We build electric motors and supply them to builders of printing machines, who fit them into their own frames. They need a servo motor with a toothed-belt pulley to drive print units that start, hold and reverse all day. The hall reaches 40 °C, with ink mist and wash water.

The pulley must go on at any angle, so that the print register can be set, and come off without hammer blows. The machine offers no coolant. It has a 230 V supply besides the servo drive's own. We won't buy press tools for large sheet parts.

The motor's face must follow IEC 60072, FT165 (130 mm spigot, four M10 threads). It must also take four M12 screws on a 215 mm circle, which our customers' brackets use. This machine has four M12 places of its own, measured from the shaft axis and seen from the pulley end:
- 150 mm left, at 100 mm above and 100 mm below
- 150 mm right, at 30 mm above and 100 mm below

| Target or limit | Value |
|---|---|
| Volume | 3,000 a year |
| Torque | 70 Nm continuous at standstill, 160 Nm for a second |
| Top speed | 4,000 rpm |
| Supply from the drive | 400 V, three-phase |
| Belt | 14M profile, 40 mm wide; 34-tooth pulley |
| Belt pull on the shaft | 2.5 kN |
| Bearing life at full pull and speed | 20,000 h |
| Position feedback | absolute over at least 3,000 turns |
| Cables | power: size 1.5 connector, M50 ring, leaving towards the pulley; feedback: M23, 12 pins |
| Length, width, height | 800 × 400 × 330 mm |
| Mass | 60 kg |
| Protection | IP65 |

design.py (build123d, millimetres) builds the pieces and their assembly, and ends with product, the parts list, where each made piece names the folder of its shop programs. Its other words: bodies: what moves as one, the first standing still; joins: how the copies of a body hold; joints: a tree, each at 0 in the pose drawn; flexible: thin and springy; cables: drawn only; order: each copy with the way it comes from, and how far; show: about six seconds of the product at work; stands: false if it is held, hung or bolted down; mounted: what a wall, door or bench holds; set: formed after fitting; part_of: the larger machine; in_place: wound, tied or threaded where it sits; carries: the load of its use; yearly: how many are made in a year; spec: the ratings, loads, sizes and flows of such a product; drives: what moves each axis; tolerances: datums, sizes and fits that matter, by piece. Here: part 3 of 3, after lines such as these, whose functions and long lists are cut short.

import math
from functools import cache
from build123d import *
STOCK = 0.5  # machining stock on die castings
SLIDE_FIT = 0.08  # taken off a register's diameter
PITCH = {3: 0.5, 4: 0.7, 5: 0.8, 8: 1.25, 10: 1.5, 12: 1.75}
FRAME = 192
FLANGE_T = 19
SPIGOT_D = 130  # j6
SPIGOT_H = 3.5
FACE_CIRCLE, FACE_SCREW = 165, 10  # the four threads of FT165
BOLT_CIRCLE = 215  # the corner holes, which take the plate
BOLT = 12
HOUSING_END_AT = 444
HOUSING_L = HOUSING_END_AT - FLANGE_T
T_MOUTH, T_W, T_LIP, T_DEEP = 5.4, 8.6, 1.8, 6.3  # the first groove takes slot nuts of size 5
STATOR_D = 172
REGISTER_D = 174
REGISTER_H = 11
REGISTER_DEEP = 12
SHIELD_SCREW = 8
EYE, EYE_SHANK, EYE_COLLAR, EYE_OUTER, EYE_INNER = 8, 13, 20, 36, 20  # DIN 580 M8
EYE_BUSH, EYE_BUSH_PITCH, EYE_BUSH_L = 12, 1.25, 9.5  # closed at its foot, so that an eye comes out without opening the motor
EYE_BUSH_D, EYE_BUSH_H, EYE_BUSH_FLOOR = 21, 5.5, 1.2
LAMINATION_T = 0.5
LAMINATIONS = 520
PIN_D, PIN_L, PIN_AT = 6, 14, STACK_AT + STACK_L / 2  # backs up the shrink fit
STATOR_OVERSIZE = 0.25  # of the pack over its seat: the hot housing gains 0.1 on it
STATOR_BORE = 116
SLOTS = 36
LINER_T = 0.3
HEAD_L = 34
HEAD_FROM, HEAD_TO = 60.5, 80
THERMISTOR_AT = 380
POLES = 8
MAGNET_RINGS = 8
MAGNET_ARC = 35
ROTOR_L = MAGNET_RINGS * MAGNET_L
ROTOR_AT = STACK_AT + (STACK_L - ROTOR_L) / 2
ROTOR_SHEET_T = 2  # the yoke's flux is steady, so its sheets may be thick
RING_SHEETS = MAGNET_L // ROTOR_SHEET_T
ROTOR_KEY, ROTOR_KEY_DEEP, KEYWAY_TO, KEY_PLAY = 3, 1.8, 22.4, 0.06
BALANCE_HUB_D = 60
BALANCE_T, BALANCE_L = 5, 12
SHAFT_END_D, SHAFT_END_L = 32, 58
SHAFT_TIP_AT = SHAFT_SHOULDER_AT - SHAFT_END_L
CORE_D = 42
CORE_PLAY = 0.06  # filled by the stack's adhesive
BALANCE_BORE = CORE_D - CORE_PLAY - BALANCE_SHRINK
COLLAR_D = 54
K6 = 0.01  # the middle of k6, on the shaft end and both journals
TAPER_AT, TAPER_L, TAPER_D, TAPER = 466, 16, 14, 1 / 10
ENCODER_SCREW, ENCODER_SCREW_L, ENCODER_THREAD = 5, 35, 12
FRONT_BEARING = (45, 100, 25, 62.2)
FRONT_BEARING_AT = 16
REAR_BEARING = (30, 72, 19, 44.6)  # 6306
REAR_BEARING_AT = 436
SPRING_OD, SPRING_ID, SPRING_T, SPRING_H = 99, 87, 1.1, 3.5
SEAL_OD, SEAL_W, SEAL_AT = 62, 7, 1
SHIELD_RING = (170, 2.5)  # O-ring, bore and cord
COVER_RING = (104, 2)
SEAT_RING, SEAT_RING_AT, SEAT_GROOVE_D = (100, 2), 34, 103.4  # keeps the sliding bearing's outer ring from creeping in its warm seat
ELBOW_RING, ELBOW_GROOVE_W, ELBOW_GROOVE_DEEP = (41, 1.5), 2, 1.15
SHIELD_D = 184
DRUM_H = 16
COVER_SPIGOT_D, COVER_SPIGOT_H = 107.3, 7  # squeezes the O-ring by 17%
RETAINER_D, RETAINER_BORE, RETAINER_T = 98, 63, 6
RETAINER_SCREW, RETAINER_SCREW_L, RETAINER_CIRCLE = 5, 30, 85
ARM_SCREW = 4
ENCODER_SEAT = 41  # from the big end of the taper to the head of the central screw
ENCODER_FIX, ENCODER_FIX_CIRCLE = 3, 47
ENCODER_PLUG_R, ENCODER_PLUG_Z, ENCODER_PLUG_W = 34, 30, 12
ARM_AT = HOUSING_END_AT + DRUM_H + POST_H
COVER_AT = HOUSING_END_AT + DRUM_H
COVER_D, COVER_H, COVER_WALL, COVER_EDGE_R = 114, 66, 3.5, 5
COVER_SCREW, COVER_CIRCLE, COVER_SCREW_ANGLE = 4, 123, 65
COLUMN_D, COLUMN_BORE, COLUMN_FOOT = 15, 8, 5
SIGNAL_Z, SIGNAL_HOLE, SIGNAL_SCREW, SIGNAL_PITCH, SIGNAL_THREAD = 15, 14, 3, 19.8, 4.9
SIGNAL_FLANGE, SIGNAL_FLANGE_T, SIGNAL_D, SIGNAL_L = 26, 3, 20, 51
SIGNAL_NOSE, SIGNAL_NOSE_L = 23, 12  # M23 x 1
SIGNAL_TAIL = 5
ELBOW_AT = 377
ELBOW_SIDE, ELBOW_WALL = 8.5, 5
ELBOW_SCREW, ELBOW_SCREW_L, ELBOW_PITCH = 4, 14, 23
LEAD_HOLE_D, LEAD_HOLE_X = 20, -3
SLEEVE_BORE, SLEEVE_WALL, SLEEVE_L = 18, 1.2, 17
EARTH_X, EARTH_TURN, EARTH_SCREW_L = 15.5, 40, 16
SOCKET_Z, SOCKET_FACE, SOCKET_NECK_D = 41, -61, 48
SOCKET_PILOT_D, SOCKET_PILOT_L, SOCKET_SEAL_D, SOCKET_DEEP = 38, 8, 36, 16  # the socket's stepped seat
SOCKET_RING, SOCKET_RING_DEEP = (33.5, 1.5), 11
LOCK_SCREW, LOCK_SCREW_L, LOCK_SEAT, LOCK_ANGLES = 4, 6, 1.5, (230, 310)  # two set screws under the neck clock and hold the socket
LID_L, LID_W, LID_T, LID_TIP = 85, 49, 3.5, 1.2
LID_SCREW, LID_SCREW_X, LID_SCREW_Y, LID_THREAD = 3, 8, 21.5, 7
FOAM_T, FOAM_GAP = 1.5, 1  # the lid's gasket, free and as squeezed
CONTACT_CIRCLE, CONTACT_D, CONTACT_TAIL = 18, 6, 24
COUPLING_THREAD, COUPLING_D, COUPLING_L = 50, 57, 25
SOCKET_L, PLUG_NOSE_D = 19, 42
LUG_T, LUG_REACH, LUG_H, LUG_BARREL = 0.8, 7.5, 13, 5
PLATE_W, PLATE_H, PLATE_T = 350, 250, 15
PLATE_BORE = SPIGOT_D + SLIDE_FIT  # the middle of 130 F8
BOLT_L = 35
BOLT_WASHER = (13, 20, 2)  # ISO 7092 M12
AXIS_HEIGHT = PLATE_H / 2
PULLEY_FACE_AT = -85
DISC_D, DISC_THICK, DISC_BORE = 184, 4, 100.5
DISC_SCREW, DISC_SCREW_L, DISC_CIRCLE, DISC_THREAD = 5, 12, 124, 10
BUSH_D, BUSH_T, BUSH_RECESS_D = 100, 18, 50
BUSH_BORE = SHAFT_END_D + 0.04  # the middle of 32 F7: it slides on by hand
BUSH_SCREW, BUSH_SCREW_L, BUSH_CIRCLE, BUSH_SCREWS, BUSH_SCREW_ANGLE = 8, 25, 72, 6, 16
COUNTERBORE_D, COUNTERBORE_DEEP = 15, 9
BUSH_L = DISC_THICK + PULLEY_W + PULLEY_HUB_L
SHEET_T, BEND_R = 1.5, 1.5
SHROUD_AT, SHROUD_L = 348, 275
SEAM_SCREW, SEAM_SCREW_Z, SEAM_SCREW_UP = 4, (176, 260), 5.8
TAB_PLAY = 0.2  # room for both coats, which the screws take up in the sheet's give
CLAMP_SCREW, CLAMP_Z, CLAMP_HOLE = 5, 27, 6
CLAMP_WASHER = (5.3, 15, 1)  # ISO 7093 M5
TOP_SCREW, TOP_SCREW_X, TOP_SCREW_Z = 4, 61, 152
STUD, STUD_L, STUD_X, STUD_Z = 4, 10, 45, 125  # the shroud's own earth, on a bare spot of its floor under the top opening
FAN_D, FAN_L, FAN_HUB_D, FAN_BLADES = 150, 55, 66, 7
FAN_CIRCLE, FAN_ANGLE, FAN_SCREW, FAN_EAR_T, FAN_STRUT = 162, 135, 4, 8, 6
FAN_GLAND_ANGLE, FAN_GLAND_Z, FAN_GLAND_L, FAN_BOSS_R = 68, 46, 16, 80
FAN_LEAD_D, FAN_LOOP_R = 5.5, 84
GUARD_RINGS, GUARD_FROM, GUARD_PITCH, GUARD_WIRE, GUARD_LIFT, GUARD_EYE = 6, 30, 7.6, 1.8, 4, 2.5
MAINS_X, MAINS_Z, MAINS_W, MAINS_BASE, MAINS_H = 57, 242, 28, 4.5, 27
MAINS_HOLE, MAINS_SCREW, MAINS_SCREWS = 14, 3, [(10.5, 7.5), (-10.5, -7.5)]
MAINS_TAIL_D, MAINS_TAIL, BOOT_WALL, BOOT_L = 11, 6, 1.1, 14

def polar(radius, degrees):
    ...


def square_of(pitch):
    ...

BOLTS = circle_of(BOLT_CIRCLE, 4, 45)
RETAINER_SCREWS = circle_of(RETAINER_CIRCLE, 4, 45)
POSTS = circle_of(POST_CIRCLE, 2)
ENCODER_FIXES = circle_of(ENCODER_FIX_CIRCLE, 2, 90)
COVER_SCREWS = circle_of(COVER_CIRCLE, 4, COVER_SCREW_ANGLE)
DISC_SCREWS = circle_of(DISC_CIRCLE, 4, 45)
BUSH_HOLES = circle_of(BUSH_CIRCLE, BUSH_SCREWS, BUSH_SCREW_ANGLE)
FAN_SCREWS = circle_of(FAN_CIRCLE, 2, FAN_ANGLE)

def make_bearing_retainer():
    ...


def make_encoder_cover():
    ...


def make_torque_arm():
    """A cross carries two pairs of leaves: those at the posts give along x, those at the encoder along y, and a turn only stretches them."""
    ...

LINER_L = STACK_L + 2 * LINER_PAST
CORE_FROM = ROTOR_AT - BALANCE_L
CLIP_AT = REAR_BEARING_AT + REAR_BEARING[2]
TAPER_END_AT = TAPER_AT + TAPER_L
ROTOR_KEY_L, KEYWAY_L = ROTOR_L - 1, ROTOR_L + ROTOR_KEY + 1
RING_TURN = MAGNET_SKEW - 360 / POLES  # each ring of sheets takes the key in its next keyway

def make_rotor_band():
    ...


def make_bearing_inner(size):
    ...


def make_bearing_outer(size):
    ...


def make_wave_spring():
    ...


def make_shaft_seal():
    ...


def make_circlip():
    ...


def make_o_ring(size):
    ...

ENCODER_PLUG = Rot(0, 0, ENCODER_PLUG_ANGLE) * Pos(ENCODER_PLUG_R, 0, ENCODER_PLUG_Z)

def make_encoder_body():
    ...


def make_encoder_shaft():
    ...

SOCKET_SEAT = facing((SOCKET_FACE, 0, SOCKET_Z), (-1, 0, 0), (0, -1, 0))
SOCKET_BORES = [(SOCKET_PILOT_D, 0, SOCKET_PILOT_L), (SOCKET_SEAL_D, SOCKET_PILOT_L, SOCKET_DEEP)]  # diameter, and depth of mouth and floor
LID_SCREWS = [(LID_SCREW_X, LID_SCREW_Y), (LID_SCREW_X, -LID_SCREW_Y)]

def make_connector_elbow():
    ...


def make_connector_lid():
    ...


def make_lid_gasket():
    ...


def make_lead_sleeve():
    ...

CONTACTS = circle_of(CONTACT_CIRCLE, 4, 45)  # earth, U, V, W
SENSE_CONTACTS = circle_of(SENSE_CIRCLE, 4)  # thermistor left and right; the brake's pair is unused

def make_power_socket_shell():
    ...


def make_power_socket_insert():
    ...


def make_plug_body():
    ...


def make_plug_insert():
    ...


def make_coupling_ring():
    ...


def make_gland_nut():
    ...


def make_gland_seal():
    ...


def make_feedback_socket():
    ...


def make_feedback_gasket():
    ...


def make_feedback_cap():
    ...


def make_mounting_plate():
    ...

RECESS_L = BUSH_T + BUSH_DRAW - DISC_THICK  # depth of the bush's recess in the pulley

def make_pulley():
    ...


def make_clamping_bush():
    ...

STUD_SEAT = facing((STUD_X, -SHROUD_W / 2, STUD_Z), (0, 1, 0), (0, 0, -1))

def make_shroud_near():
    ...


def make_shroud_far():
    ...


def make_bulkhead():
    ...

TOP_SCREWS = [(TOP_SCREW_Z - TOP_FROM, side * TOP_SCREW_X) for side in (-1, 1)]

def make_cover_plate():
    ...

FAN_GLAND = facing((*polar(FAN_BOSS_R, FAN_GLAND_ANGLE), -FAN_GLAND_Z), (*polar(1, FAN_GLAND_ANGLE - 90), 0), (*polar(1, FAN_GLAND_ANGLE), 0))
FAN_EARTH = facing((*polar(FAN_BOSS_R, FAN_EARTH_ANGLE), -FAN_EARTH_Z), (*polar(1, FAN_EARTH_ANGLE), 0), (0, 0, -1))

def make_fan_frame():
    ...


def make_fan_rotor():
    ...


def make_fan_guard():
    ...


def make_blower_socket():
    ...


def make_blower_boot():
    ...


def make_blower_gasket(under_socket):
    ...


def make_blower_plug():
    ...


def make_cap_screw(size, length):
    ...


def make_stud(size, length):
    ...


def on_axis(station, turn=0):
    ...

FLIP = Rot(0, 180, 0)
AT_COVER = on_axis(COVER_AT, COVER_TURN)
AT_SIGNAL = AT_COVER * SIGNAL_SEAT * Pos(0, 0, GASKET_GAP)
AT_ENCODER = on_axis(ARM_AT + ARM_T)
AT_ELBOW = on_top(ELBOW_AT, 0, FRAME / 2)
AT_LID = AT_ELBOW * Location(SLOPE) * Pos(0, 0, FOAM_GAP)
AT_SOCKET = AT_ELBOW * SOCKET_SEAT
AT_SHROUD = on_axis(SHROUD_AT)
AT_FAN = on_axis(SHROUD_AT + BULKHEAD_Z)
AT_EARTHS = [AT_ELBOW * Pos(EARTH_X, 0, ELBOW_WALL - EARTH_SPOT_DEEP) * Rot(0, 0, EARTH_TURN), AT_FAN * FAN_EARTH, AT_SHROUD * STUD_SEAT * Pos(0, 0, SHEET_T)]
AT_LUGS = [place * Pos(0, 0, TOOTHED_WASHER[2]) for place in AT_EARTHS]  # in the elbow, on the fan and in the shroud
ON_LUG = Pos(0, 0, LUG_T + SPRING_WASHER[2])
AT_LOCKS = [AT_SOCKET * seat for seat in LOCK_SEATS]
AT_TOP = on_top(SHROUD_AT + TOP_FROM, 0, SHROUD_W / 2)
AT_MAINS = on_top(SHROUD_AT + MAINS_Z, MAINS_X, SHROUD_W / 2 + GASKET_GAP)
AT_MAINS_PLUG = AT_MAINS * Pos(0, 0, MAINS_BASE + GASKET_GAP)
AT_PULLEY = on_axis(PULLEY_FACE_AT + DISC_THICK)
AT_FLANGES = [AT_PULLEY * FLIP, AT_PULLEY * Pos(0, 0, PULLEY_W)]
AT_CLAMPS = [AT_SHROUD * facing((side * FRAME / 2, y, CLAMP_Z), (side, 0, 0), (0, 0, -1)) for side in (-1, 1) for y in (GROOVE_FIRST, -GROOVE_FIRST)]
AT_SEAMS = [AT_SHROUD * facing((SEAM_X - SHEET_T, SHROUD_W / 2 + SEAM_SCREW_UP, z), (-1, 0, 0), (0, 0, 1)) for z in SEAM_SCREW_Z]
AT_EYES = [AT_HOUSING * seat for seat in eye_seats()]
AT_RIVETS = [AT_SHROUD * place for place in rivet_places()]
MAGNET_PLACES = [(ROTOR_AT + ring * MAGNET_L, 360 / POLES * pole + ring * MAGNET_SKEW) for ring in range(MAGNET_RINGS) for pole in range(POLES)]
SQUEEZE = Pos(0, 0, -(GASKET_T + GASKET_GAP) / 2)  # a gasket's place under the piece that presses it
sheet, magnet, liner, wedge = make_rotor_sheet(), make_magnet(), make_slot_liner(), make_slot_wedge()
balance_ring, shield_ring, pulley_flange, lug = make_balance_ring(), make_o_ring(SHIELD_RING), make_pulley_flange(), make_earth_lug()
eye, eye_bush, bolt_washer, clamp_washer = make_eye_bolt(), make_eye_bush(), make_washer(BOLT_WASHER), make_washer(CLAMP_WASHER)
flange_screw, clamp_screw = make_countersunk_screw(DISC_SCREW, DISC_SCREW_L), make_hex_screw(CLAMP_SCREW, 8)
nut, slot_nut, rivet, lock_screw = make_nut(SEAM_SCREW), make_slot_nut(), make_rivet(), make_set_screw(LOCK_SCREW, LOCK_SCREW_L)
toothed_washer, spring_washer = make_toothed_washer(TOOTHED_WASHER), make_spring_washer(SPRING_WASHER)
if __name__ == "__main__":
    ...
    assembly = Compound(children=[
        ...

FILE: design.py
        *[on_axis(ROTOR_AT + k * ROTOR_SHEET_T, k // RING_SHEETS * RING_TURN) * sheet for k in range(MAGNET_RINGS * RING_SHEETS)],  # Rotor sheet
        *[place * balance_ring for place in (on_axis(ROTOR_AT) * FLIP, on_axis(ROTOR_AT + ROTOR_L))],  # Balance ring
        *[on_axis(at, angle) * magnet for at, angle in MAGNET_PLACES],  # Magnet
        on_axis(ROTOR_AT) * make_rotor_band(),  # Rotor band-1
        on_axis(FRONT_BEARING_AT) * make_bearing_inner(FRONT_BEARING),  # Front bearing inner ring-1
        on_axis(FRONT_BEARING_AT) * make_bearing_outer(FRONT_BEARING),  # Front bearing outer ring-1
        on_axis(FRONT_BEARING_AT - SPRING_H) * make_wave_spring(),  # Wave spring-1
        on_axis(SEAT_RING_AT) * make_o_ring(SEAT_RING),  # Bearing O-ring-1
        on_axis(SEAL_AT) * make_shaft_seal(),  # Shaft seal-1
        on_axis(REAR_BEARING_AT) * make_bearing_inner(REAR_BEARING),  # Rear bearing inner ring-1
        on_axis(REAR_BEARING_AT) * make_bearing_outer(REAR_BEARING),  # Rear bearing outer ring-1
        on_axis(CLIP_AT) * make_circlip(),  # Circlip-1
        on_axis(REAR_BEARING_AT - RETAINER_T) * make_bearing_retainer(),  # Bearing retainer-1
        *[on_axis(COVER_AT) * Pos(x, y) * make_cap_screw(RETAINER_SCREW, RETAINER_SCREW_L) for x, y in RETAINER_SCREWS],  # Retainer screw, thread lock
        AT_ENCODER * make_encoder_body(),  # Encoder body-1
        on_axis(TAPER_AT) * make_encoder_shaft(),  # Encoder shaft-1
        on_axis(TAPER_AT + ENCODER_SEAT) * make_cap_screw(ENCODER_SCREW, ENCODER_SCREW_L),  # Encoder screw, thread lock-1
        on_axis(ARM_AT) * make_torque_arm(),  # Torque arm-1
        *[on_axis(ARM_AT) * Pos(x, y) * FLIP * make_cap_screw(ENCODER_FIX, 6) for x, y in ENCODER_FIXES],  # Arm inner screw, thread lock
        *[AT_ENCODER * Pos(x, y) * make_cap_screw(ARM_SCREW, 8) for x, y in POSTS],  # Arm outer screw, thread lock
        on_axis(COVER_AT + COVER_SPIGOT_H / 2) * make_o_ring(COVER_RING),  # Cover O-ring-1
        AT_COVER * make_encoder_cover(),  # Encoder cover-1
        *[AT_COVER * Pos(x, y, COLUMN_FOOT) * make_cap_screw(COVER_SCREW, 12) for x, y in COVER_SCREWS],  # Cover screw
        AT_SIGNAL * SQUEEZE * make_feedback_gasket(),  # Feedback gasket-1
        AT_SIGNAL * make_feedback_socket(),  # Feedback socket-1
        *[AT_SIGNAL * Pos(x, y, SIGNAL_FLANGE_T) * make_cap_screw(SIGNAL_SCREW, 8) for x, y in square_of(SIGNAL_PITCH)],  # Feedback socket screw
        AT_SIGNAL * Pos(0, 0, SIGNAL_L) * make_feedback_cap(),  # Feedback cap-1
        AT_ELBOW * Pos(0, 0, ELBOW_GROOVE_DEEP / 2) * make_o_ring(ELBOW_RING),  # Elbow O-ring-1
        AT_ELBOW * make_connector_elbow(),  # Connector elbow-1

        *[AT_ELBOW * Pos(x, y, ELBOW_WALL) * make_cap_screw(ELBOW_SCREW, ELBOW_SCREW_L) for x, y in square_of(ELBOW_PITCH)],  # Elbow screw
        AT_ELBOW * Pos(LEAD_HOLE_X, 0, ELBOW_WALL + 1) * make_lead_sleeve(),  # Lead sleeve-1
        *[place * toothed_washer for place in AT_EARTHS],  # Earth toothed washer
        *[place * lug for place in AT_LUGS],  # Earth lug
        *[place * Pos(0, 0, LUG_T) * spring_washer for place in AT_LUGS],  # Earth spring washer
        AT_LUGS[0] * ON_LUG * make_cap_screw(ELBOW_SCREW, EARTH_SCREW_L),  # Earth screw-1
        AT_LID * Pos(0, 0, -(FOAM_T + FOAM_GAP) / 2) * make_lid_gasket(),  # Lid gasket-1
        AT_LID * make_connector_lid(),  # Connector lid-1
        *[AT_LID * Pos(x, y, LID_T) * make_cap_screw(LID_SCREW, 10) for x, y in LID_SCREWS],  # Lid screw
        AT_SOCKET * make_power_socket_shell(),  # Power socket shell-1
        AT_SOCKET * Pos(0, 0, -SOCKET_RING_DEEP) * make_o_ring(SOCKET_RING),  # Socket O-ring-1
        *[place * Pos(0, 0, LOCK_SCREW_L) * lock_screw for place in AT_LOCKS],  # Socket set screw, thread lock
        AT_SOCKET * make_power_socket_insert(),  # Power socket insert-1
        AT_SOCKET * make_plug_body(),  # Power plug body-1
        AT_SOCKET * make_plug_insert(),  # Power plug insert-1
        AT_SOCKET * make_coupling_ring(),  # Power plug coupling ring-1
        AT_SOCKET * make_gland_nut(),  # Power plug gland nut-1
        AT_SOCKET * make_gland_seal(),  # Power plug gland seal-1
        AT_SHROUD * make_shroud_near(),  # Shroud near half-1
        AT_SHROUD * make_shroud_far(),  # Shroud far half-1
        *[place * make_cap_screw(SEAM_SCREW, 8) for place in AT_SEAMS],  # Seam screw, thread lock
        *[place * Pos(0, 0, -2 * SHEET_T) * FLIP * nut for place in AT_SEAMS],  # Seam nut
        AT_SHROUD * STUD_SEAT * make_stud(STUD, STUD_L),  # Earth stud-1
        AT_LUGS[2] * ON_LUG * Rot(0, 0, 30) * nut,  # Earth nut-1
        AT_FAN * make_bulkhead(),  # Bulkhead-1
        *[place * rivet for place in AT_RIVETS],  # Blind rivet
        AT_FAN * make_fan_frame(),  # Fan frame-1
        AT_FAN * make_fan_rotor(),  # Fan rotor-1
        AT_FAN * Pos(0, 0, SHEET_T) * make_fan_guard(),  # Fan guard-1
        *[AT_FAN * Pos(x, y, SHEET_T + GUARD_EYE) * make_cap_screw(FAN_SCREW, 12) for x, y in FAN_SCREWS],  # Fan screw, thread lock
        AT_LUGS[1] * ON_LUG * make_cap_screw(FAN_SCREW, 8),  # Fan earth screw-1
        AT_MAINS * SQUEEZE * make_blower_gasket(True),  # Blower socket gasket-1
        AT_MAINS * make_blower_socket(),  # Blower socket-1
        AT_MAINS * make_blower_boot(),  # Blower socket boot-1
        *[AT_MAINS * Pos(x, y, MAINS_BASE - 3) * make_cap_screw(MAINS_SCREW, 6) for x, y in MAINS_SCREWS],  # Blower socket screw
        AT_MAINS_PLUG * SQUEEZE * make_blower_gasket(False),  # Blower plug gasket-1
        AT_MAINS_PLUG * make_blower_plug(),  # Blower plug-1
        AT_MAINS_PLUG * Pos(0, 0, MAINS_H - 3) * make_cap_screw(MAINS_SCREW, 30),  # Blower plug screw-1
        *[place * Pos(0, 0, -T_LIP) * slot_nut for place in AT_CLAMPS],  # Slot nut
        *[place * Pos(0, 0, TAB_PLAY + SHEET_T) * clamp_washer for place in AT_CLAMPS],  # Shroud washer
        *[place * Pos(0, 0, TAB_PLAY + SHEET_T + CLAMP_WASHER[2]) * clamp_screw for place in AT_CLAMPS],  # Shroud screw
        AT_TOP * make_cover_plate(),  # Cover plate-1
        *[AT_TOP * Pos(x, y, SHEET_T) * make_cap_screw(TOP_SCREW, 6) for x, y in TOP_SCREWS],  # Cover plate screw
        on_axis(0) * make_mounting_plate(),  # Mounting plate-1
        *[on_axis(FLANGE_T) * Pos(x, y) * bolt_washer for x, y in BOLTS],  # Mounting washer
        *[on_axis(FLANGE_T + BOLT_WASHER[2]) * Pos(x, y) * make_cap_screw(BOLT, BOLT_L) for x, y in BOLTS],  # Mounting screw
        AT_PULLEY * make_pulley(),  # Timing pulley-1
        *[place * pulley_flange for place in AT_FLANGES],  # Pulley flange
        *[place * Pos(x, y, DISC_THICK) * flange_screw for place in AT_FLANGES for x, y in DISC_SCREWS],  # Pulley flange screw, thread lock
        on_axis(PULLEY_FACE_AT) * make_clamping_bush(),  # Clamping bush-1
        *[on_axis(PULLEY_FACE_AT + COUNTERBORE_DEEP) * Pos(x, y) * FLIP * make_cap_screw(BUSH_SCREW, BUSH_SCREW_L) for x, y in BUSH_HOLES],  # Bush screw, thread lock
    ])


def copies(name, count, first=1):
    return [f"{name}-{k}" for k in range(first, first + count)]


def made(folder, material, finish):
    return {"folder": folder, "material": material, "finish": finish}


def bought(name, material, finish, grams, *threads):
    return {"bought": name, "material": material, "finish": finish, "grams": grams, **({"threads": list(threads)} if threads else {})}


def standard(name, finish="blackened steel"):
    return {"bought": name, "finish": finish}


def cap_screw(size, length, finish="blackened steel"):
    return standard(f"ISO4762 M{size}x{length}", finish)


def point(place, *local):
    return [round(v, 3) for v in (place * Pos(*local)).position]


def way(place, *local):
    return [round(v, 4) for v in (place * Pos(*local)).position - place.position]


def thread(male, size, pitch, start, end, place=Location()):
    return {"male": male, "d": size, "pitch": pitch, "from": point(place, 0, 0, start), "to": point(place, 0, 0, end)}


def fit(diameter, z, size, position=None):
    return {"at": [diameter / 2, 0, z], "size": size, "ra": 1.6, **({"position": position} if position else {})}


def put(names, direction, travel):
    return {"put": [names] if isinstance(names, str) else names, "from": direction, "travel": travel}


def lead(diameter, colour, *stations):
    """A lead through stations: a place, a point in it and the way that it runs there."""
    return {"d": diameter, "finish": f"{colour} plastic", "through": [["frame", point(place, *at), way(place, *heading)] for place, at, heading in stations]}


def power_lead(diameter, colour, x, y, start, contact):
    """Up from the winding head or the earth lug, and forward into a crimp barrel of the socket."""
    bend = 3.3 * diameter
    high, across = SOCKET_Z + contact[1], -contact[0]
    rise = [(AT_ELBOW, (x, y, z), (0, 0, 1)) for z in (start, high - bend) if z == start or z > start + 2]
    return lead(diameter, colour, *rise, (AT_ELBOW, (x - bend, y + (across - y) / 8, high), (-1, (across - y) / 40, 0)), (AT_SOCKET, (*contact, -CONTACT_TAIL), (0, 0, 1)))


def fan_turn(angle, z, round_it, along=0):
    """A station of the fan's lead, whose spare length lies in a loop outside the fan's ring."""
    return AT_FAN, (*polar(FAN_LOOP_R, angle), z), (*polar(round_it, angle + 90), along)


def encoder_turn(radius, angle, z, rise):
    return AT_ENCODER, (*polar(radius, angle), z), (*polar(1, angle + 90), rise)


FRONT, REAR, NEAR, FAR, ABOVE, BELOW = [0, -1, 0], [0, 1, 0], [1, 0, 0], [-1, 0, 0], [0, 0, 1], [0, 0, -1]
HEAD_TOP = HEAD_TO - FRAME / 2  # the winding head, seen from the elbow's foot
REGISTER_LANDS = (2, REGISTER_H - 2)  # on both sides of the O-ring
SHEETS = copies("Rotor sheet", MAGNET_RINGS * RING_SHEETS)
PAPERS = [*copies("Inner phase paper", 2), *copies("Outer phase paper", 2)]
EARTH_STACK = ("Earth toothed washer", "Earth lug", "Earth spring washer")
LINERS, WEDGES, MAGNETS = copies("Slot liner", SLOTS), copies("Slot wedge", SLOTS), copies("Magnet", len(MAGNET_PLACES))
POWER_PLUG = ["Power plug body-1", "Power plug insert-1", "Power plug coupling ring-1", "Power plug gland nut-1", "Power plug gland seal-1"]
ENCODER = "multiturn absolute encoder 58 mm, 1024 sine periods, 4096 turns, 7 to 12 V 80 mA, taper 1:10, 6000 rpm"
FAN = "axial fan 150 x 55, outer-rotor motor 230 V 45 W with thermal cut-out, potted, IP65, sheathed lead 3 x 0.5, 2800 rpm, metal"
PAPER = f"phase insulation tape, aramid-PET-aramid, class F, {LINER_T} thick"
PLUG = "power plug size 1.5, 4 + 4 socket contacts, 630 V 75 A, with coupling ring and cable gland, IP67"
FRONT_BEARING_NAME, REAR_BEARING_NAME = "ball bearing 6309-2RS C3, 45 x 100 x 25", "ball bearing 6306-2RS C3, 30 x 72 x 19"
DIE_CAST, SHEET, GASKET, NICKEL, ZINC = "aluminium A380", "steel DC01", "rubber NBR", "#cfc6ae nickel", "zinc steel"

product = {
    "name": "Synchronous servo motor, frame 192, with blower, mounting plate and timing pulley",
    "yearly": 3000,
    "part_of": "printing machine",
    "stands": False,
    "mounted": ["Mounting plate-1"],
    "pieces": {
        "Housing": made("housing", "aluminium 6063-T6", "black paint"),
        "Front flange": made("front_flange", DIE_CAST, "black paint"),
        "Rear shield": made("rear_shield", DIE_CAST, "black paint"),
        "Bearing retainer": made("bearing_retainer", "mild steel S235", ZINC),
        "Encoder cover": made("encoder_cover", DIE_CAST, "black paint"),
        "Torque arm": {**made("torque_arm", "stainless spring steel 301", "stainless steel"), "flexible": True},
        "Slot liner": {**made("slot_liner", "PET", "white plastic"), "flexible": True},
        "Slot wedge": {**made("slot_wedge", "PET", "#d8c890 plastic"), "flexible": True},
        "Shaft": made("shaft", "steel C45", "steel"),
        "Rotor sheet": made("rotor_sheet", SHEET, "steel"),
        "Balance ring": made("balance_ring", "aluminium 6061-T6", "aluminium"),
        "Connector elbow": made("connector_elbow", DIE_CAST, "black paint"),
        "Connector lid": made("connector_lid", DIE_CAST, "black paint"),
        "Lid gasket": made("lid_gasket", "foam", "black rubber"),  # closed-cell EPDM
        "Shroud near half": made("shroud_near", SHEET, "black paint"),
        "Shroud far half": made("shroud_far", SHEET, "black paint"),
        "Bulkhead": made("bulkhead", SHEET, "black paint"),
        "Cover plate": made("cover_plate", SHEET, "black paint"),
        "Mounting plate": made("mounting_plate", "aluminium 6061-T6", "aluminium"),
        "Timing pulley": made("timing_pulley", "steel C45", "steel"),
        "Pulley flange": made("pulley_flange", "mild steel S235", "steel"),
        "Clamping bush": made("clamping_bush", "steel C45", "steel"),
        "Stator core": bought(f"lamination pack {STATOR_D + STATOR_OVERSIZE} h7 x {STATOR_BORE}, {SLOTS} slots, {LAMINATIONS} insulated sheets of {LAMINATION_T}, stacked, welded and ground outside", "electrical steel M400-50A", "steel", 14710),
        "Stator winding": bought("enamelled copper wire, class F, three phases in star, 400 V 47 A, laced and impregnated", "copper", "copper", 5200),  # only the wire is bought: 18 coils of 10 turns in one layer, two paths a phase, 1.49 N m/A
        "Inner phase paper": bought(f"{PAPER}, cut to 440", "aramid paper", "white plastic", 5),
        "Outer phase paper": bought(f"{PAPER}, cut to 480", "aramid paper", "white plastic", 5.5),
        "Rotor key": bought(f"key steel DIN 6880 {ROTOR_KEY} x {ROTOR_KEY}, C45, cut to {ROTOR_KEY_L}", "steel C45", "steel", 18),
        "Thermistor": bought("PTC thermistor 155 C, sleeved", "ceramic", "blue plastic", 0.2),
        "Magnet": bought("sintered NdFeB magnet N38UH, arc segment 32 x 32 x 4, coated", "neodymium alloy", "nickel", 31.2),
        "Rotor band": bought("glass-fibre banding tape with epoxy, class H", "glass fibre and epoxy", "#b9a45c plastic", 85),  # only the tape is bought: it is wound on under tension and cured
        "Front bearing inner ring": bought(FRONT_BEARING_NAME, "bearing steel", "steel", 250),
        "Front bearing outer ring": bought(FRONT_BEARING_NAME, "bearing steel", "steel", 590),
        "Rear bearing inner ring": bought(REAR_BEARING_NAME, "bearing steel", "steel", 100),
        "Rear bearing outer ring": bought(REAR_BEARING_NAME, "bearing steel", "steel", 250),
        "Wave spring": bought("wave spring washer 99 x 87 x 1.1, free height 7, 275 N at 3.5", "spring steel", "blackened steel", 15),
        "Circlip": bought("shaft circlip DIN 471 30 x 1.5, groove 28.6 x 1.6", "spring steel", "blackened steel", 3.3),
        "Shaft seal": bought("rotary shaft seal 45 x 62 x 7, type A", "rubber FKM", "#5a3a2a rubber", 22),
        "Shield O-ring": standard("ORING {}x{}".format(*SHIELD_RING), "black rubber"),
        "Cover O-ring": standard("ORING {}x{}".format(*COVER_RING), "black rubber"),
        "Elbow O-ring": standard("ORING {}x{}".format(*ELBOW_RING), "black rubber"),
        "Bearing O-ring": standard("ORING {}x{}".format(*SEAT_RING), "black rubber"),
        "Socket O-ring": standard("ORING {}x{}".format(*SOCKET_RING), "black rubber"),
        "Lead sleeve": bought(f"silicone sleeving {SLEEVE_BORE} x {SLEEVE_WALL}, 180 C, cut to {SLEEVE_L}", "silicone", "#b5482f rubber", 1.5),
        "Encoder body": bought(ENCODER, "aluminium", "aluminium", 190, *[thread(False, ENCODER_FIX, PITCH[ENCODER_FIX], 0, 8, Pos(x, y)) for x, y in ENCODER_FIXES]),
        "Encoder shaft": bought(ENCODER, "stainless steel", "steel", 70),
        "Feedback socket": bought("flange socket M23, 12 pins, 160 V 7 A, IP67", "zinc", NICKEL, 55, thread(True, SIGNAL_NOSE, 1, SIGNAL_L, SIGNAL_L - SIGNAL_NOSE_L)),
        "Feedback gasket": bought("flat gasket for M23 flange socket", GASKET, "black rubber", 0.6),
        "Feedback cap": bought("screw cap M23 x 1", "PA6", "black plastic", 6, thread(False, SIGNAL_NOSE, 1, 2 - SIGNAL_NOSE_L, 0)),
        "Power socket shell": bought("power socket shell size 1.5, plug-in spigot, IP67", "zinc", NICKEL, 135, thread(True, COUPLING_THREAD, 1.5, SOCKET_L, 0)),
        "Power socket insert": bought("snap-in contact insert size 1.5, 4 + 4 crimp pin contacts, 630 V 75 A", "PA6", "black plastic", 45),
        "Power plug body": bought(PLUG, "zinc", NICKEL, 280),
        "Power plug insert": bought(PLUG, "PA6", "black plastic", 50),
        "Power plug coupling ring": bought(PLUG, "brass", NICKEL, 120, thread(False, COUPLING_THREAD, 1.5, 1, COUPLING_L - 2)),
        "Power plug gland nut": bought(PLUG, "brass", NICKEL, 95),
        "Power plug gland seal": bought(PLUG, GASKET, "black rubber", 14),
        "Earth lug": bought("crimp ring terminal M4, DIN 46234", "copper", "tin", 2),
        "Earth toothed washer": bought("serrated lock washer M4, DIN 6798 A, 4.3 x 8 x 0.5", "spring steel", ZINC, 0.14),
        "Earth spring washer": bought("spring lock washer M4, DIN 127 B, 4.1 x 7.6 x 0.9", "spring steel", ZINC, 0.19),
        "Fan frame": bought(FAN, "aluminium", "black paint", 650, *[thread(False, FAN_SCREW, PITCH[FAN_SCREW], 0, -8, place) for place in (*[Pos(x, y) for x, y in FAN_SCREWS], FAN_EARTH)]),
        "Fan rotor": bought(FAN, "steel", "black paint", 450),
        "Fan guard": bought("wire finger guard for a 150 mm fan", "steel", "chrome", 50),
        "Blower socket": bought("appliance plug base EN 175301-803 form A, 2 + PE, 250 V 10 A", "PA6", "black plastic", 8, thread(False, MAINS_SCREW, PITCH[MAINS_SCREW], MAINS_BASE, MAINS_BASE - 7)),
        "Blower socket boot": bought("heat-shrink boot 11 to 5.5, adhesive-lined, 600 V, 125 C", "polyolefin", "black rubber", 0.6),
        "Blower plug": bought("angled cable socket EN 175301-803 form A, 2 + PE, 250 V 10 A, with gland", "PA6", "black plastic", 22),
        "Blower socket gasket": bought("flat gasket for a form A base", GASKET, "#c8a878 rubber", 0.8),
        "Blower plug gasket": bought("flat gasket for a form A cable socket", GASKET, "#c8a878 rubber", 0.8),
        "Lifting eye": bought("eye bolt DIN580 M8, 140 kg, steel C15E", "forged steel C15E", "black paint", 47, thread(True, EYE, PITCH[EYE], -EYE_SHANK, 0)),
        "Eye bush, thread lock": bought("closed-end threaded bush with collar, M8 in M12 x 1.25, 15 long", "steel", "black paint", 18, thread(True, EYE_BUSH, EYE_BUSH_PITCH, -EYE_BUSH_L, 0), thread(False, EYE, PITCH[EYE], EYE_BUSH_H, EYE_BUSH_FLOOR - EYE_BUSH_L)),
        "Slot nut": bought("T-slot nut for profile, slot 5, M5, drop-in with ball, steel", "steel", ZINC, 2.2, thread(False, CLAMP_SCREW, PITCH[CLAMP_SCREW], 0.8, -3.7)),
        "Shroud washer": bought("large washer ISO 7093 5.3 x 15 x 1", "steel", ZINC, 1.2),
        "Mounting washer": bought("small washer ISO 7092 13 x 20 x 2", "steel", "blackened steel", 2.9),
        "Blind rivet": {**bought("blind rivet 3.2 x 6, dome, aluminium, grip 1.5 to 3.5", "aluminium", "black paint", 0.3), "set": True},
        "Stator pin": standard(f"ISO2338 {PIN_D}x{PIN_L}", "steel"),
        "Flange screw": cap_screw(SHIELD_SCREW, 20, ZINC),
        "Shield screw": cap_screw(SHIELD_SCREW, 20),
        "Retainer screw, thread lock": cap_screw(RETAINER_SCREW, RETAINER_SCREW_L),
        "Encoder screw, thread lock": cap_screw(ENCODER_SCREW, ENCODER_SCREW_L),
        "Arm inner screw, thread lock": cap_screw(ENCODER_FIX, 6),
        "Arm outer screw, thread lock": cap_screw(ARM_SCREW, 8),
        "Cover screw": cap_screw(COVER_SCREW, 12),
        "Feedback socket screw": cap_screw(SIGNAL_SCREW, 8),
        "Elbow screw": cap_screw(ELBOW_SCREW, ELBOW_SCREW_L),
        "Earth screw": cap_screw(ELBOW_SCREW, EARTH_SCREW_L, ZINC),
        "Socket set screw, thread lock": standard(f"ISO4026 M{LOCK_SCREW}x{LOCK_SCREW_L}"),
        "Lid screw": cap_screw(LID_SCREW, 10),
        "Seam screw, thread lock": cap_screw(SEAM_SCREW, 8, ZINC),
        "Seam nut": standard(f"ISO4032 M{SEAM_SCREW}", ZINC),
        "Earth stud": standard(f"STUD M{STUD}x{STUD_L}", ZINC),
        "Earth nut": standard(f"ISO4032 M{STUD}", ZINC),
        "Fan screw, thread lock": cap_screw(FAN_SCREW, 12, ZINC),
        "Fan earth screw": cap_screw(FAN_SCREW, 8, ZINC),
        "Blower socket screw": cap_screw(MAINS_SCREW, 6, ZINC),
        "Blower plug screw": cap_screw(MAINS_SCREW, 30, ZINC),
        "Shroud screw": standard(f"ISO4017 M{CLAMP_SCREW}x8", ZINC),
        "Cover plate screw": cap_screw(TOP_SCREW, 6, ZINC),
        "Mounting screw": cap_screw(BOLT, BOLT_L),
        "Pulley flange screw, thread lock": standard(f"ISO10642 M{DISC_SCREW}x{DISC_SCREW_L}"),
        "Bush screw, thread lock": cap_screw(BUSH_SCREW, BUSH_SCREW_L),
    },
    "bodies": {
        "frame": ["Housing-1"],
        "rotor": [
            "Shaft-1", "Rotor key-1", *SHEETS, *copies("Balance ring", 2), *MAGNETS, "Rotor band-1", "Front bearing inner ring-1", "Rear bearing inner ring-1", "Circlip-1",
            "Encoder shaft-1", "Encoder screw, thread lock-1", "Timing pulley-1", *copies("Pulley flange", 2), *copies("Pulley flange screw, thread lock", 8), "Clamping bush-1", *copies("Bush screw, thread lock", BUSH_SCREWS),
        ],
        "fan": ["Fan rotor-1"],
    },
    "joins": [
        ["Stator core-1", "Housing-1", "press"],  # shrunk in, with the housing at 150 C
        *[["Stator pin-1", piece, "press"] for piece in ("Housing-1", "Stator core-1")],  # the core is drilled through the housing's hole after shrinking
        *[[piece, "Stator winding-1", "glue"] for piece in (*LINERS, *WEDGES, *PAPERS, "Thermistor-1")],  # the impregnating resin
        *[[liner, "Stator core-1", "glue"] for liner in LINERS],
        *[[piece, "Shaft-1", "press"] for piece in (*copies("Balance ring", 2), "Front bearing inner ring-1", "Rear bearing inner ring-1")],  # they go on warm
        *[[piece, "Shaft-1", "glue"] for piece in ("Rotor key-1", *SHEETS)],  # keyed, shut in between the balance rings, and bonded against backlash
        *[[magnet, SHEETS[k // POLES * RING_SHEETS + RING_SHEETS // 2], "glue"] for k, magnet in enumerate(MAGNETS)],
        *[[magnet, "Rotor band-1", "glue"] for magnet in MAGNETS],
        ["Circlip-1", "Shaft-1", "snap"],
        ["Shaft seal-1", "Front flange-1", "press"],
        ["Lead sleeve-1", "Housing-1", "press"],
        ["Earth stud-1", "Shroud far half-1", "press"],
        ["Power socket insert-1", "Power socket shell-1", "snap"],
        ["Blower socket boot-1", "Blower socket-1", "glue"],
        ["Clamping bush-1", "Shaft-1", "clamp"],  # six screws at 20 N m draw the cone in, and four jaws hold 700 N m; three M10 screws in the forcing threads free it, with 7 kN each
        ["Shroud near half-1", "Shroud far half-1", "weld"],
    ],
    "joints": [
        {"name": "shaft", "type": "hinge", "on": "frame", "moves": "rotor", "at": [0, 0, AXIS_HEIGHT], "axis": REAR},
        {"name": "fan", "type": "hinge", "on": "frame", "moves": "fan", "at": point(AT_FAN, 0, 0, -FAN_L / 2), "axis": REAR},
    ],
    "drives": [
        {"joint": "shaft", "by": ["Stator winding-1", "Rotor band-1"], "rated": 70, "peak": 160, "speed": 24000, "brake": False},
        {"joint": "fan", "by": ["Fan frame-1", "Fan rotor-1"], "rated": 0.06, "peak": 0.1, "speed": 16800, "brake": False},
    ],
    # Rails; the drive, its fuses and its stop circuit stand in the machine's cabinet, and the stop button takes the phases off there.
    # 3 x 400 V from the drive, 47 A rated and 112 A for a second at peak; at 4000 rpm 361 V induced, 370 V needed at rated torque and 390 V at peak: power socket U, V, W to the star winding, three leads of 6 mm2
    # Protective earth: power socket PE to the ring terminal on the housing's own earth screw
    # Thermistor input of the drive, 2.5 V 1 mA: two signal contacts of the power socket to the PTC in the winding head
    # 8 V 80 mA from the drive's feedback port: feedback socket to the encoder's plug, one screened cable with supply, sine, cosine and data
    # 230 V 0.3 A from a breaker of its own: blower socket L, N and PE through one sheathed lead into the potted fan; a bond from the fan's earth screw to the shroud's stud
    "cables": [
        power_lead(4, "black", -2, 6.5, HEAD_TOP, CONTACTS[1]),
        power_lead(4, "brown", -7, 5, HEAD_TOP, CONTACTS[2]),
        power_lead(4, "grey", -7, -5, HEAD_TOP, CONTACTS[3]),
        power_lead(4, "#9acd32", EARTH_X - polar(LUG_REACH, EARTH_TURN)[0], -polar(LUG_REACH, EARTH_TURN)[1], ELBOW_WALL + LUG_H, CONTACTS[0]),
        power_lead(1.2, "red", THERMISTOR_AT - ELBOW_AT, -1, HEAD_TOP, SENSE_CONTACTS[0]),
        power_lead(1.2, "blue", THERMISTOR_AT - ELBOW_AT, 1, HEAD_TOP, SENSE_CONTACTS[2]),
        lead(3.5, "grey", (AT_SIGNAL, (0, 0, -SIGNAL_TAIL), (0, 0, -1)), encoder_turn(40, 88, 9, 0.3), encoder_turn(40, 130, 20, 0.35), encoder_turn(40, 170, 28, 0.15), (AT_ENCODER * ENCODER_PLUG, (2, -ENCODER_PLUG_W / 2, 0), (0, 1, 0))),
        lead(
            FAN_LEAD_D, "black", (AT_MAINS, (0, 0, -MAINS_TAIL), (0, 0, -1)), (AT_MAINS, (0, 0, -BOOT_L), (0, 0, -1)), fan_turn(25, -10, -1), fan_turn(11.5, -29, 0, -1), fan_turn(25, -48, 1),
            (AT_FAN * FAN_GLAND, (0, 0, FAN_GLAND_L / 2), (0, 0, -1)),
        ),
        lead(2, "#9acd32", (AT_LUGS[1], (-LUG_REACH, 0, LUG_H), (0, 0, 1)), (AT_LUGS[1], (2, 0, LUG_H + 9), (1, 0, 0)), (AT_LUGS[2], (-LUG_REACH - 10, 0, LUG_H + 9), (1, 0, 0)), (AT_LUGS[2], (-LUG_REACH, 0, LUG_H), (0, 0, -1))),
    ],
    "order": [
        {"group": "stator", "steps": [
            {"put": ["Stator core-1"]},
            put(LINERS, REAR, LINER_L),
            put(WEDGES, REAR, LINER_L),  # the inserter drives wedges and coils in with one stroke
            {"put": ["Stator winding-1"], "in_place": "wound"},  # the coils are wound on a former and drawn in
            *[put(PAPERS[end::2], direction, HEAD_L + 2) for end, direction in enumerate((FRONT, REAR))],
            put("Thermistor-1", ABOVE, 12),
        ]},
        {"group": "rotor", "steps": [
            {"put": ["Shaft-1"]},
            put("Balance ring-1", REAR, TAPER_END_AT - CORE_FROM),
            put("Rotor key-1", way(on_axis(0), 1, 0, 0), 5),
            *[put(sheet, REAR, TAPER_END_AT - ROTOR_AT - k * ROTOR_SHEET_T) for k, sheet in enumerate(SHEETS)],
            put("Balance ring-2", REAR, TAPER_END_AT - ROTOR_AT - ROTOR_L),
            *[put(magnet, way(on_axis(at, angle + MAGNET_ARC / 2), 1, 0, 0), 10) for magnet, (at, angle) in zip(MAGNETS, MAGNET_PLACES)],  # between the ribs; magnetised once the band has cured
            {"put": ["Rotor band-1"], "in_place": "wound"},
            put(["Front bearing inner ring-1", "Front bearing outer ring-1"], FRONT, 100),
            put("Bearing retainer-1", REAR, 55),
            put(["Rear bearing inner ring-1", "Rear bearing outer ring-1"], REAR, 50),
            put("Circlip-1", REAR, 30),
            put("Rear shield-1", REAR, 52),
            put(copies("Retainer screw, thread lock", 4), REAR, 40),
            {"put": ["Shield O-ring-2"], "in_place": "opened"},  # O-rings are stretched into their grooves
            {"put": ["Cover O-ring-1"], "in_place": "opened"},
        ]},
        {"group": "drive end", "steps": [
            {"put": ["Front flange-1"]},
            {"put": ["Shield O-ring-1"], "in_place": "opened"},
            put("Wave spring-1", REAR, 32),
            {"put": ["Bearing O-ring-1"], "in_place": "opened"},
        ]},
        {"group": "socket shell", "steps": [
            {"put": ["Power socket shell-1"]},
            {"put": ["Socket O-ring-1"], "in_place": "opened"},
        ]},
        {"group": "elbow", "steps": [
            {"put": ["Connector elbow-1"]},
            put("@socket shell", FRONT, SOCKET_DEEP + 2),
            *[put(f"Socket set screw, thread lock-{k}", way(place, 0, 0, 1), 10) for k, place in enumerate(AT_LOCKS, 1)],
        ]},
        {"group": "encoder", "steps": [
            {"put": ["Encoder body-1", "Encoder shaft-1"]},
            put("Torque arm-1", FRONT, 10),
            put(copies("Arm inner screw, thread lock", 2), FRONT, 10),
        ]},
        {"group": "cover", "steps": [
            {"put": ["Encoder cover-1"]},
            *[put(names, way(AT_SIGNAL, 0, 0, 1), travel) for names, travel in (("Feedback gasket-1", 10), ("Feedback socket-1", 12))],
            *[{"put": [screw], "path": [way(AT_SIGNAL, 0, 0, 12), way(AT_SIGNAL, x, y, 0), way(AT_SIGNAL, 0, 0, SIGNAL_L)]} for screw, (x, y) in zip(copies("Feedback socket screw", 4), square_of(SIGNAL_PITCH))],
        ]},
        {"group": "fan unit", "steps": [
            {"put": ["Bulkhead-1"]},
            put(["Fan frame-1", "Fan rotor-1"], FRONT, 45),
            put("Fan guard-1", REAR, 10),
            put(copies("Fan screw, thread lock", 2), REAR, 16),
            *[put(name, way(AT_EARTHS[1], 0, 0, 1), 12) for name in (*[f"{piece}-2" for piece in EARTH_STACK], "Fan earth screw-1")],
        ]},
        {"group": "blower socket", "steps": [  # soldered and sealed outside the shroud, on the fan's lead drawn out through the hole
            {"put": ["Blower socket-1"]},
            put("Blower socket boot-1", BELOW, 10),
        ]},
        {"group": "blower", "steps": [
            {"put": ["Shroud far half-1"]},
            put("Earth stud-1", BELOW, STUD_L + 2),
            put("Shroud near half-1", NEAR, 60),
            put(copies("Seam screw, thread lock", 2), NEAR, 12),
            put(copies("Seam nut", 2), FAR, 8),
            put("@fan unit", REAR, 80),
            *[put(rivet, way(place, 0, 0, 1), 10) for rivet, place in zip(copies("Blind rivet", len(AT_RIVETS)), AT_RIVETS)],
            *[put(names, ABOVE, travel) for names, travel in (("Blower socket gasket-1", 10), ("@blower socket", BOOT_L + 2), (copies("Blower socket screw", 2), 12))],
            *[put(name, ABOVE, STUD_L + 2) for name in (*[f"{piece}-3" for piece in EARTH_STACK], "Earth nut-1")],
        ]},
        {"group": "pulley", "steps": [
            {"put": ["Timing pulley-1"]},
            put("Pulley flange-1", FRONT, 10),
            put(copies("Pulley flange screw, thread lock", 4), FRONT, 15),
            put("Pulley flange-2", REAR, 15),
            put(copies("Pulley flange screw, thread lock", 4, 5), REAR, 15),
        ]},
        {"put": ["Housing-1"]},
        put("@stator", REAR, HOUSING_L),
        put("Stator pin-1", BELOW, PIN_L + 2),
        put("@rotor", REAR, HOUSING_END_AT - SHAFT_TIP_AT + 5),
        put(copies("Shield screw", 8), REAR, 30),
        put("@drive end", FRONT, 105),
        put(copies("Flange screw", 8), FRONT, 40),
        put("Shaft seal-1", FRONT, 70),
        *[put(names, ABOVE, travel) for names, travel in (("Elbow O-ring-1", 10), ("@elbow", 10))],
        put(copies("Elbow screw", 4), ABOVE, 16),
        put("Lead sleeve-1", ABOVE, 20),
        *[put(name, ABOVE, 20) for name in (*[f"{piece}-1" for piece in EARTH_STACK], "Earth screw-1")],
        put("Power socket insert-1", REAR, 60),  # the leads come with their contacts crimped on, and click into it above the open elbow
        *[put(names, way(AT_LID, 0, 0, 1), 15) for names in ("Lid gasket-1", "Connector lid-1", copies("Lid screw", 2))],
        put("@encoder", REAR, 25),
        put("Encoder screw, thread lock-1", REAR, 45),
        put(copies("Arm outer screw, thread lock", 2), REAR, 12),
        put("@cover", REAR, 55),
        put(copies("Cover screw", 4), REAR, 75),
        put("Feedback cap-1", way(AT_SIGNAL, 0, 0, 1), 14),
        put("Mounting plate-1", FRONT, 65),
        put(copies("Mounting washer", 4), REAR, 10),
        put(copies("Mounting screw", 4), REAR, 40),
        *[put(f"{name}-{k}", way(place, 0, 0, 1), 18) for k, place in enumerate(AT_EYES, 1) for name in ("Eye bush, thread lock", "Lifting eye")],
        put(copies("Slot nut", 4), REAR, 80),
        put("@blower", REAR, 185),
        *[put(copies(name, 2, first), side, 12) for first, side in ((1, NEAR), (3, FAR)) for name in ("Shroud washer", "Shroud screw")],
        put("Cover plate-1", ABOVE, 15),
        put(copies("Cover plate screw", 2), ABOVE, 10),
        *[put(name, ABOVE, travel) for name, travel in (("Blower plug gasket-1", 12), ("Blower plug-1", 12), ("Blower plug screw-1", 36))],
        put(POWER_PLUG, FRONT, 30),
        put("@pulley", FRONT, 40),
        put("Clamping bush-1", FRONT, 65),
        put(copies("Bush screw, thread lock", BUSH_SCREWS), FRONT, 40),
    ],
    "show": [
        {"move": {"shaft": 180, "fan": 900}, "seconds": 1.2},
        {"move": {"shaft": 360, "fan": 1800}, "seconds": 1.2},
        {"move": {"shaft": 0, "fan": 2700}, "seconds": 1.2},
        {"move": {"shaft": 1080, "fan": 4500}, "seconds": 2.4, "steady": True},
    ],
    "tolerances": {  # the chain from bearing to bearing, the shrink fits, and the centring on the machine
        "Housing": {
            "general": "ISO 2768-mK",
            "datums": [[FRAME / 2 - 1, 0, 0], [REGISTER_D / 2, 0, REGISTER_DEEP / 2]],
            "features": [fit(REGISTER_D, REGISTER_DEEP / 2, "H7"), fit(REGISTER_D, HOUSING_L - REGISTER_DEEP / 2, "H7", 0.05), fit(STATOR_D, PIN_AT - FLANGE_T, "H7", 0.08)],
        },
        "Front flange": {
            "general": "ISO 2768-mK",
            "datums": [[FRAME / 2 - 2, 0, FLANGE_T], [(REGISTER_D - SLIDE_FIT) / 2, 0, FLANGE_T + 2]],
            "features": [*[fit(REGISTER_D - SLIDE_FIT, FLANGE_T + z, "js7") for z in REGISTER_LANDS], fit(SPIGOT_D, -SPIGOT_H / 2, [-0.011, 0.014], 0.05), fit(FRONT_BEARING[1], FRONT_BEARING_AT + 5, "H7", 0.03)],
        },

        "Rear shield": {
            "general": "ISO 2768-mK",
            "datums": [[SHIELD_D / 2 - 2, 0, 0], [(REGISTER_D - SLIDE_FIT) / 2, 0, -2]],
            "features": [
                *[fit(REGISTER_D - SLIDE_FIT, -z, "js7") for z in REGISTER_LANDS], fit(REAR_BEARING[1], 0, "H7", 0.03),
                *[fit(COVER_SPIGOT_D - SLIDE_FIT, DRUM_H + z, "js8", 0.08) for z in (1, COVER_SPIGOT_H - 1.5)],
            ],
        },
        "Encoder cover": {"general": "ISO 2768-mK", "datums": [[COVER_D / 2 - 1, 0, 0], [COVER_SPIGOT_D / 2, 0, COVER_SPIGOT_H / 2]], "features": [fit(COVER_SPIGOT_D, COVER_SPIGOT_H / 2, "H8")]},
        "Shaft": {  # js6 about the sizes as drawn is k6
            "general": "ISO 2768-mK",
            "datums": [[COLLAR_D / 2 - 2, 0, FRONT_BEARING_AT + FRONT_BEARING[2]], [(FRONT_BEARING[0] + K6) / 2, 0, FRONT_BEARING_AT]],
            "features": [
                fit(FRONT_BEARING[0] + K6, FRONT_BEARING_AT, "js6"), fit(REAR_BEARING[0] + K6, REAR_BEARING_AT + 5, "js6", 0.02), fit(SHAFT_END_D + K6, SHAFT_TIP_AT / 2, "js6", 0.02),
                fit(CORE_D - CORE_PLAY, CORE_FROM + BALANCE_L / 2, "js6", 0.03),
            ],
        },
        "Clamping bush": {  # both cones are turned to gauges, within CONE_BAND: together they shift the seat by 0.6 at most, of the 2 that it may be drawn
            "general": "ISO 2768-mK",
            "datums": [[BUSH_D / 2 - 2, 0, BUSH_T], [*polar(BUSH_BORE / 2, 45), BUSH_L - 10]],
            "features": [{**fit(BUSH_BORE, BUSH_L - 10, "JS7"), "at": [*polar(BUSH_BORE / 2, 45), BUSH_L - 10]}],
        },
        "Timing pulley": {
            "general": "ISO 2768-mK",
            "datums": [[DISC_CIRCLE / 2, 0, 0], [BUSH_D / 2 + STOCK, 0, RECESS_L / 2]],
            "features": [{"at": [BUSH_D / 2 - 2, 0, RECESS_L], "place": 0.1}],
        },
        "Connector elbow": {
            "general": "ISO 2768-mK",
            "datums": [point(SOCKET_SEAT, 0, SOCKET_NECK_D / 2 - 2, 0), point(SOCKET_SEAT, 0, SOCKET_PILOT_D / 2, -SOCKET_PILOT_L / 2)],
            "features": [{"at": point(SOCKET_SEAT, 0, size / 2, 2 - deep), "size": "H8", "ra": 1.6} for size, _, deep in SOCKET_BORES],
        },
        "Balance ring": {"general": "ISO 2768-mK", "datums": [[BALANCE_HUB_D / 2, 0, 0], [BALANCE_BORE / 2, 0, BALANCE_L / 2]], "features": [fit(BALANCE_BORE, BALANCE_L / 2, "H7")]},
        "Mounting plate": {"general": "ISO 2768-mK", "datums": [[FRAME / 2, 0, 0], [PLATE_BORE / 2, 0, -PLATE_T / 2]], "features": [fit(PLATE_BORE, -PLATE_T / 2, "JS8")]},
    },
    "carries": [{"on": ["Timing pulley-1"], "newtons": 2500}],  # pull of the belt
    "spec": {
        "grams": 60000,
        "size": [PLATE_W, SHROUD_AT + SHROUD_L - PULLEY_FACE_AT, None],
        "mates": [["Front flange-1", f"PCD {FACE_CIRCLE}"], ["Front flange-1", f"M{FACE_SCREW}"], ["Front flange-1", f"PCD {BOLT_CIRCLE}"]],
        "volts": 400,
        "rpm": 4000,
        "ip": 65,
        "loads": [{"joint": "shaft", "newton_metres": 160}],
    },
}
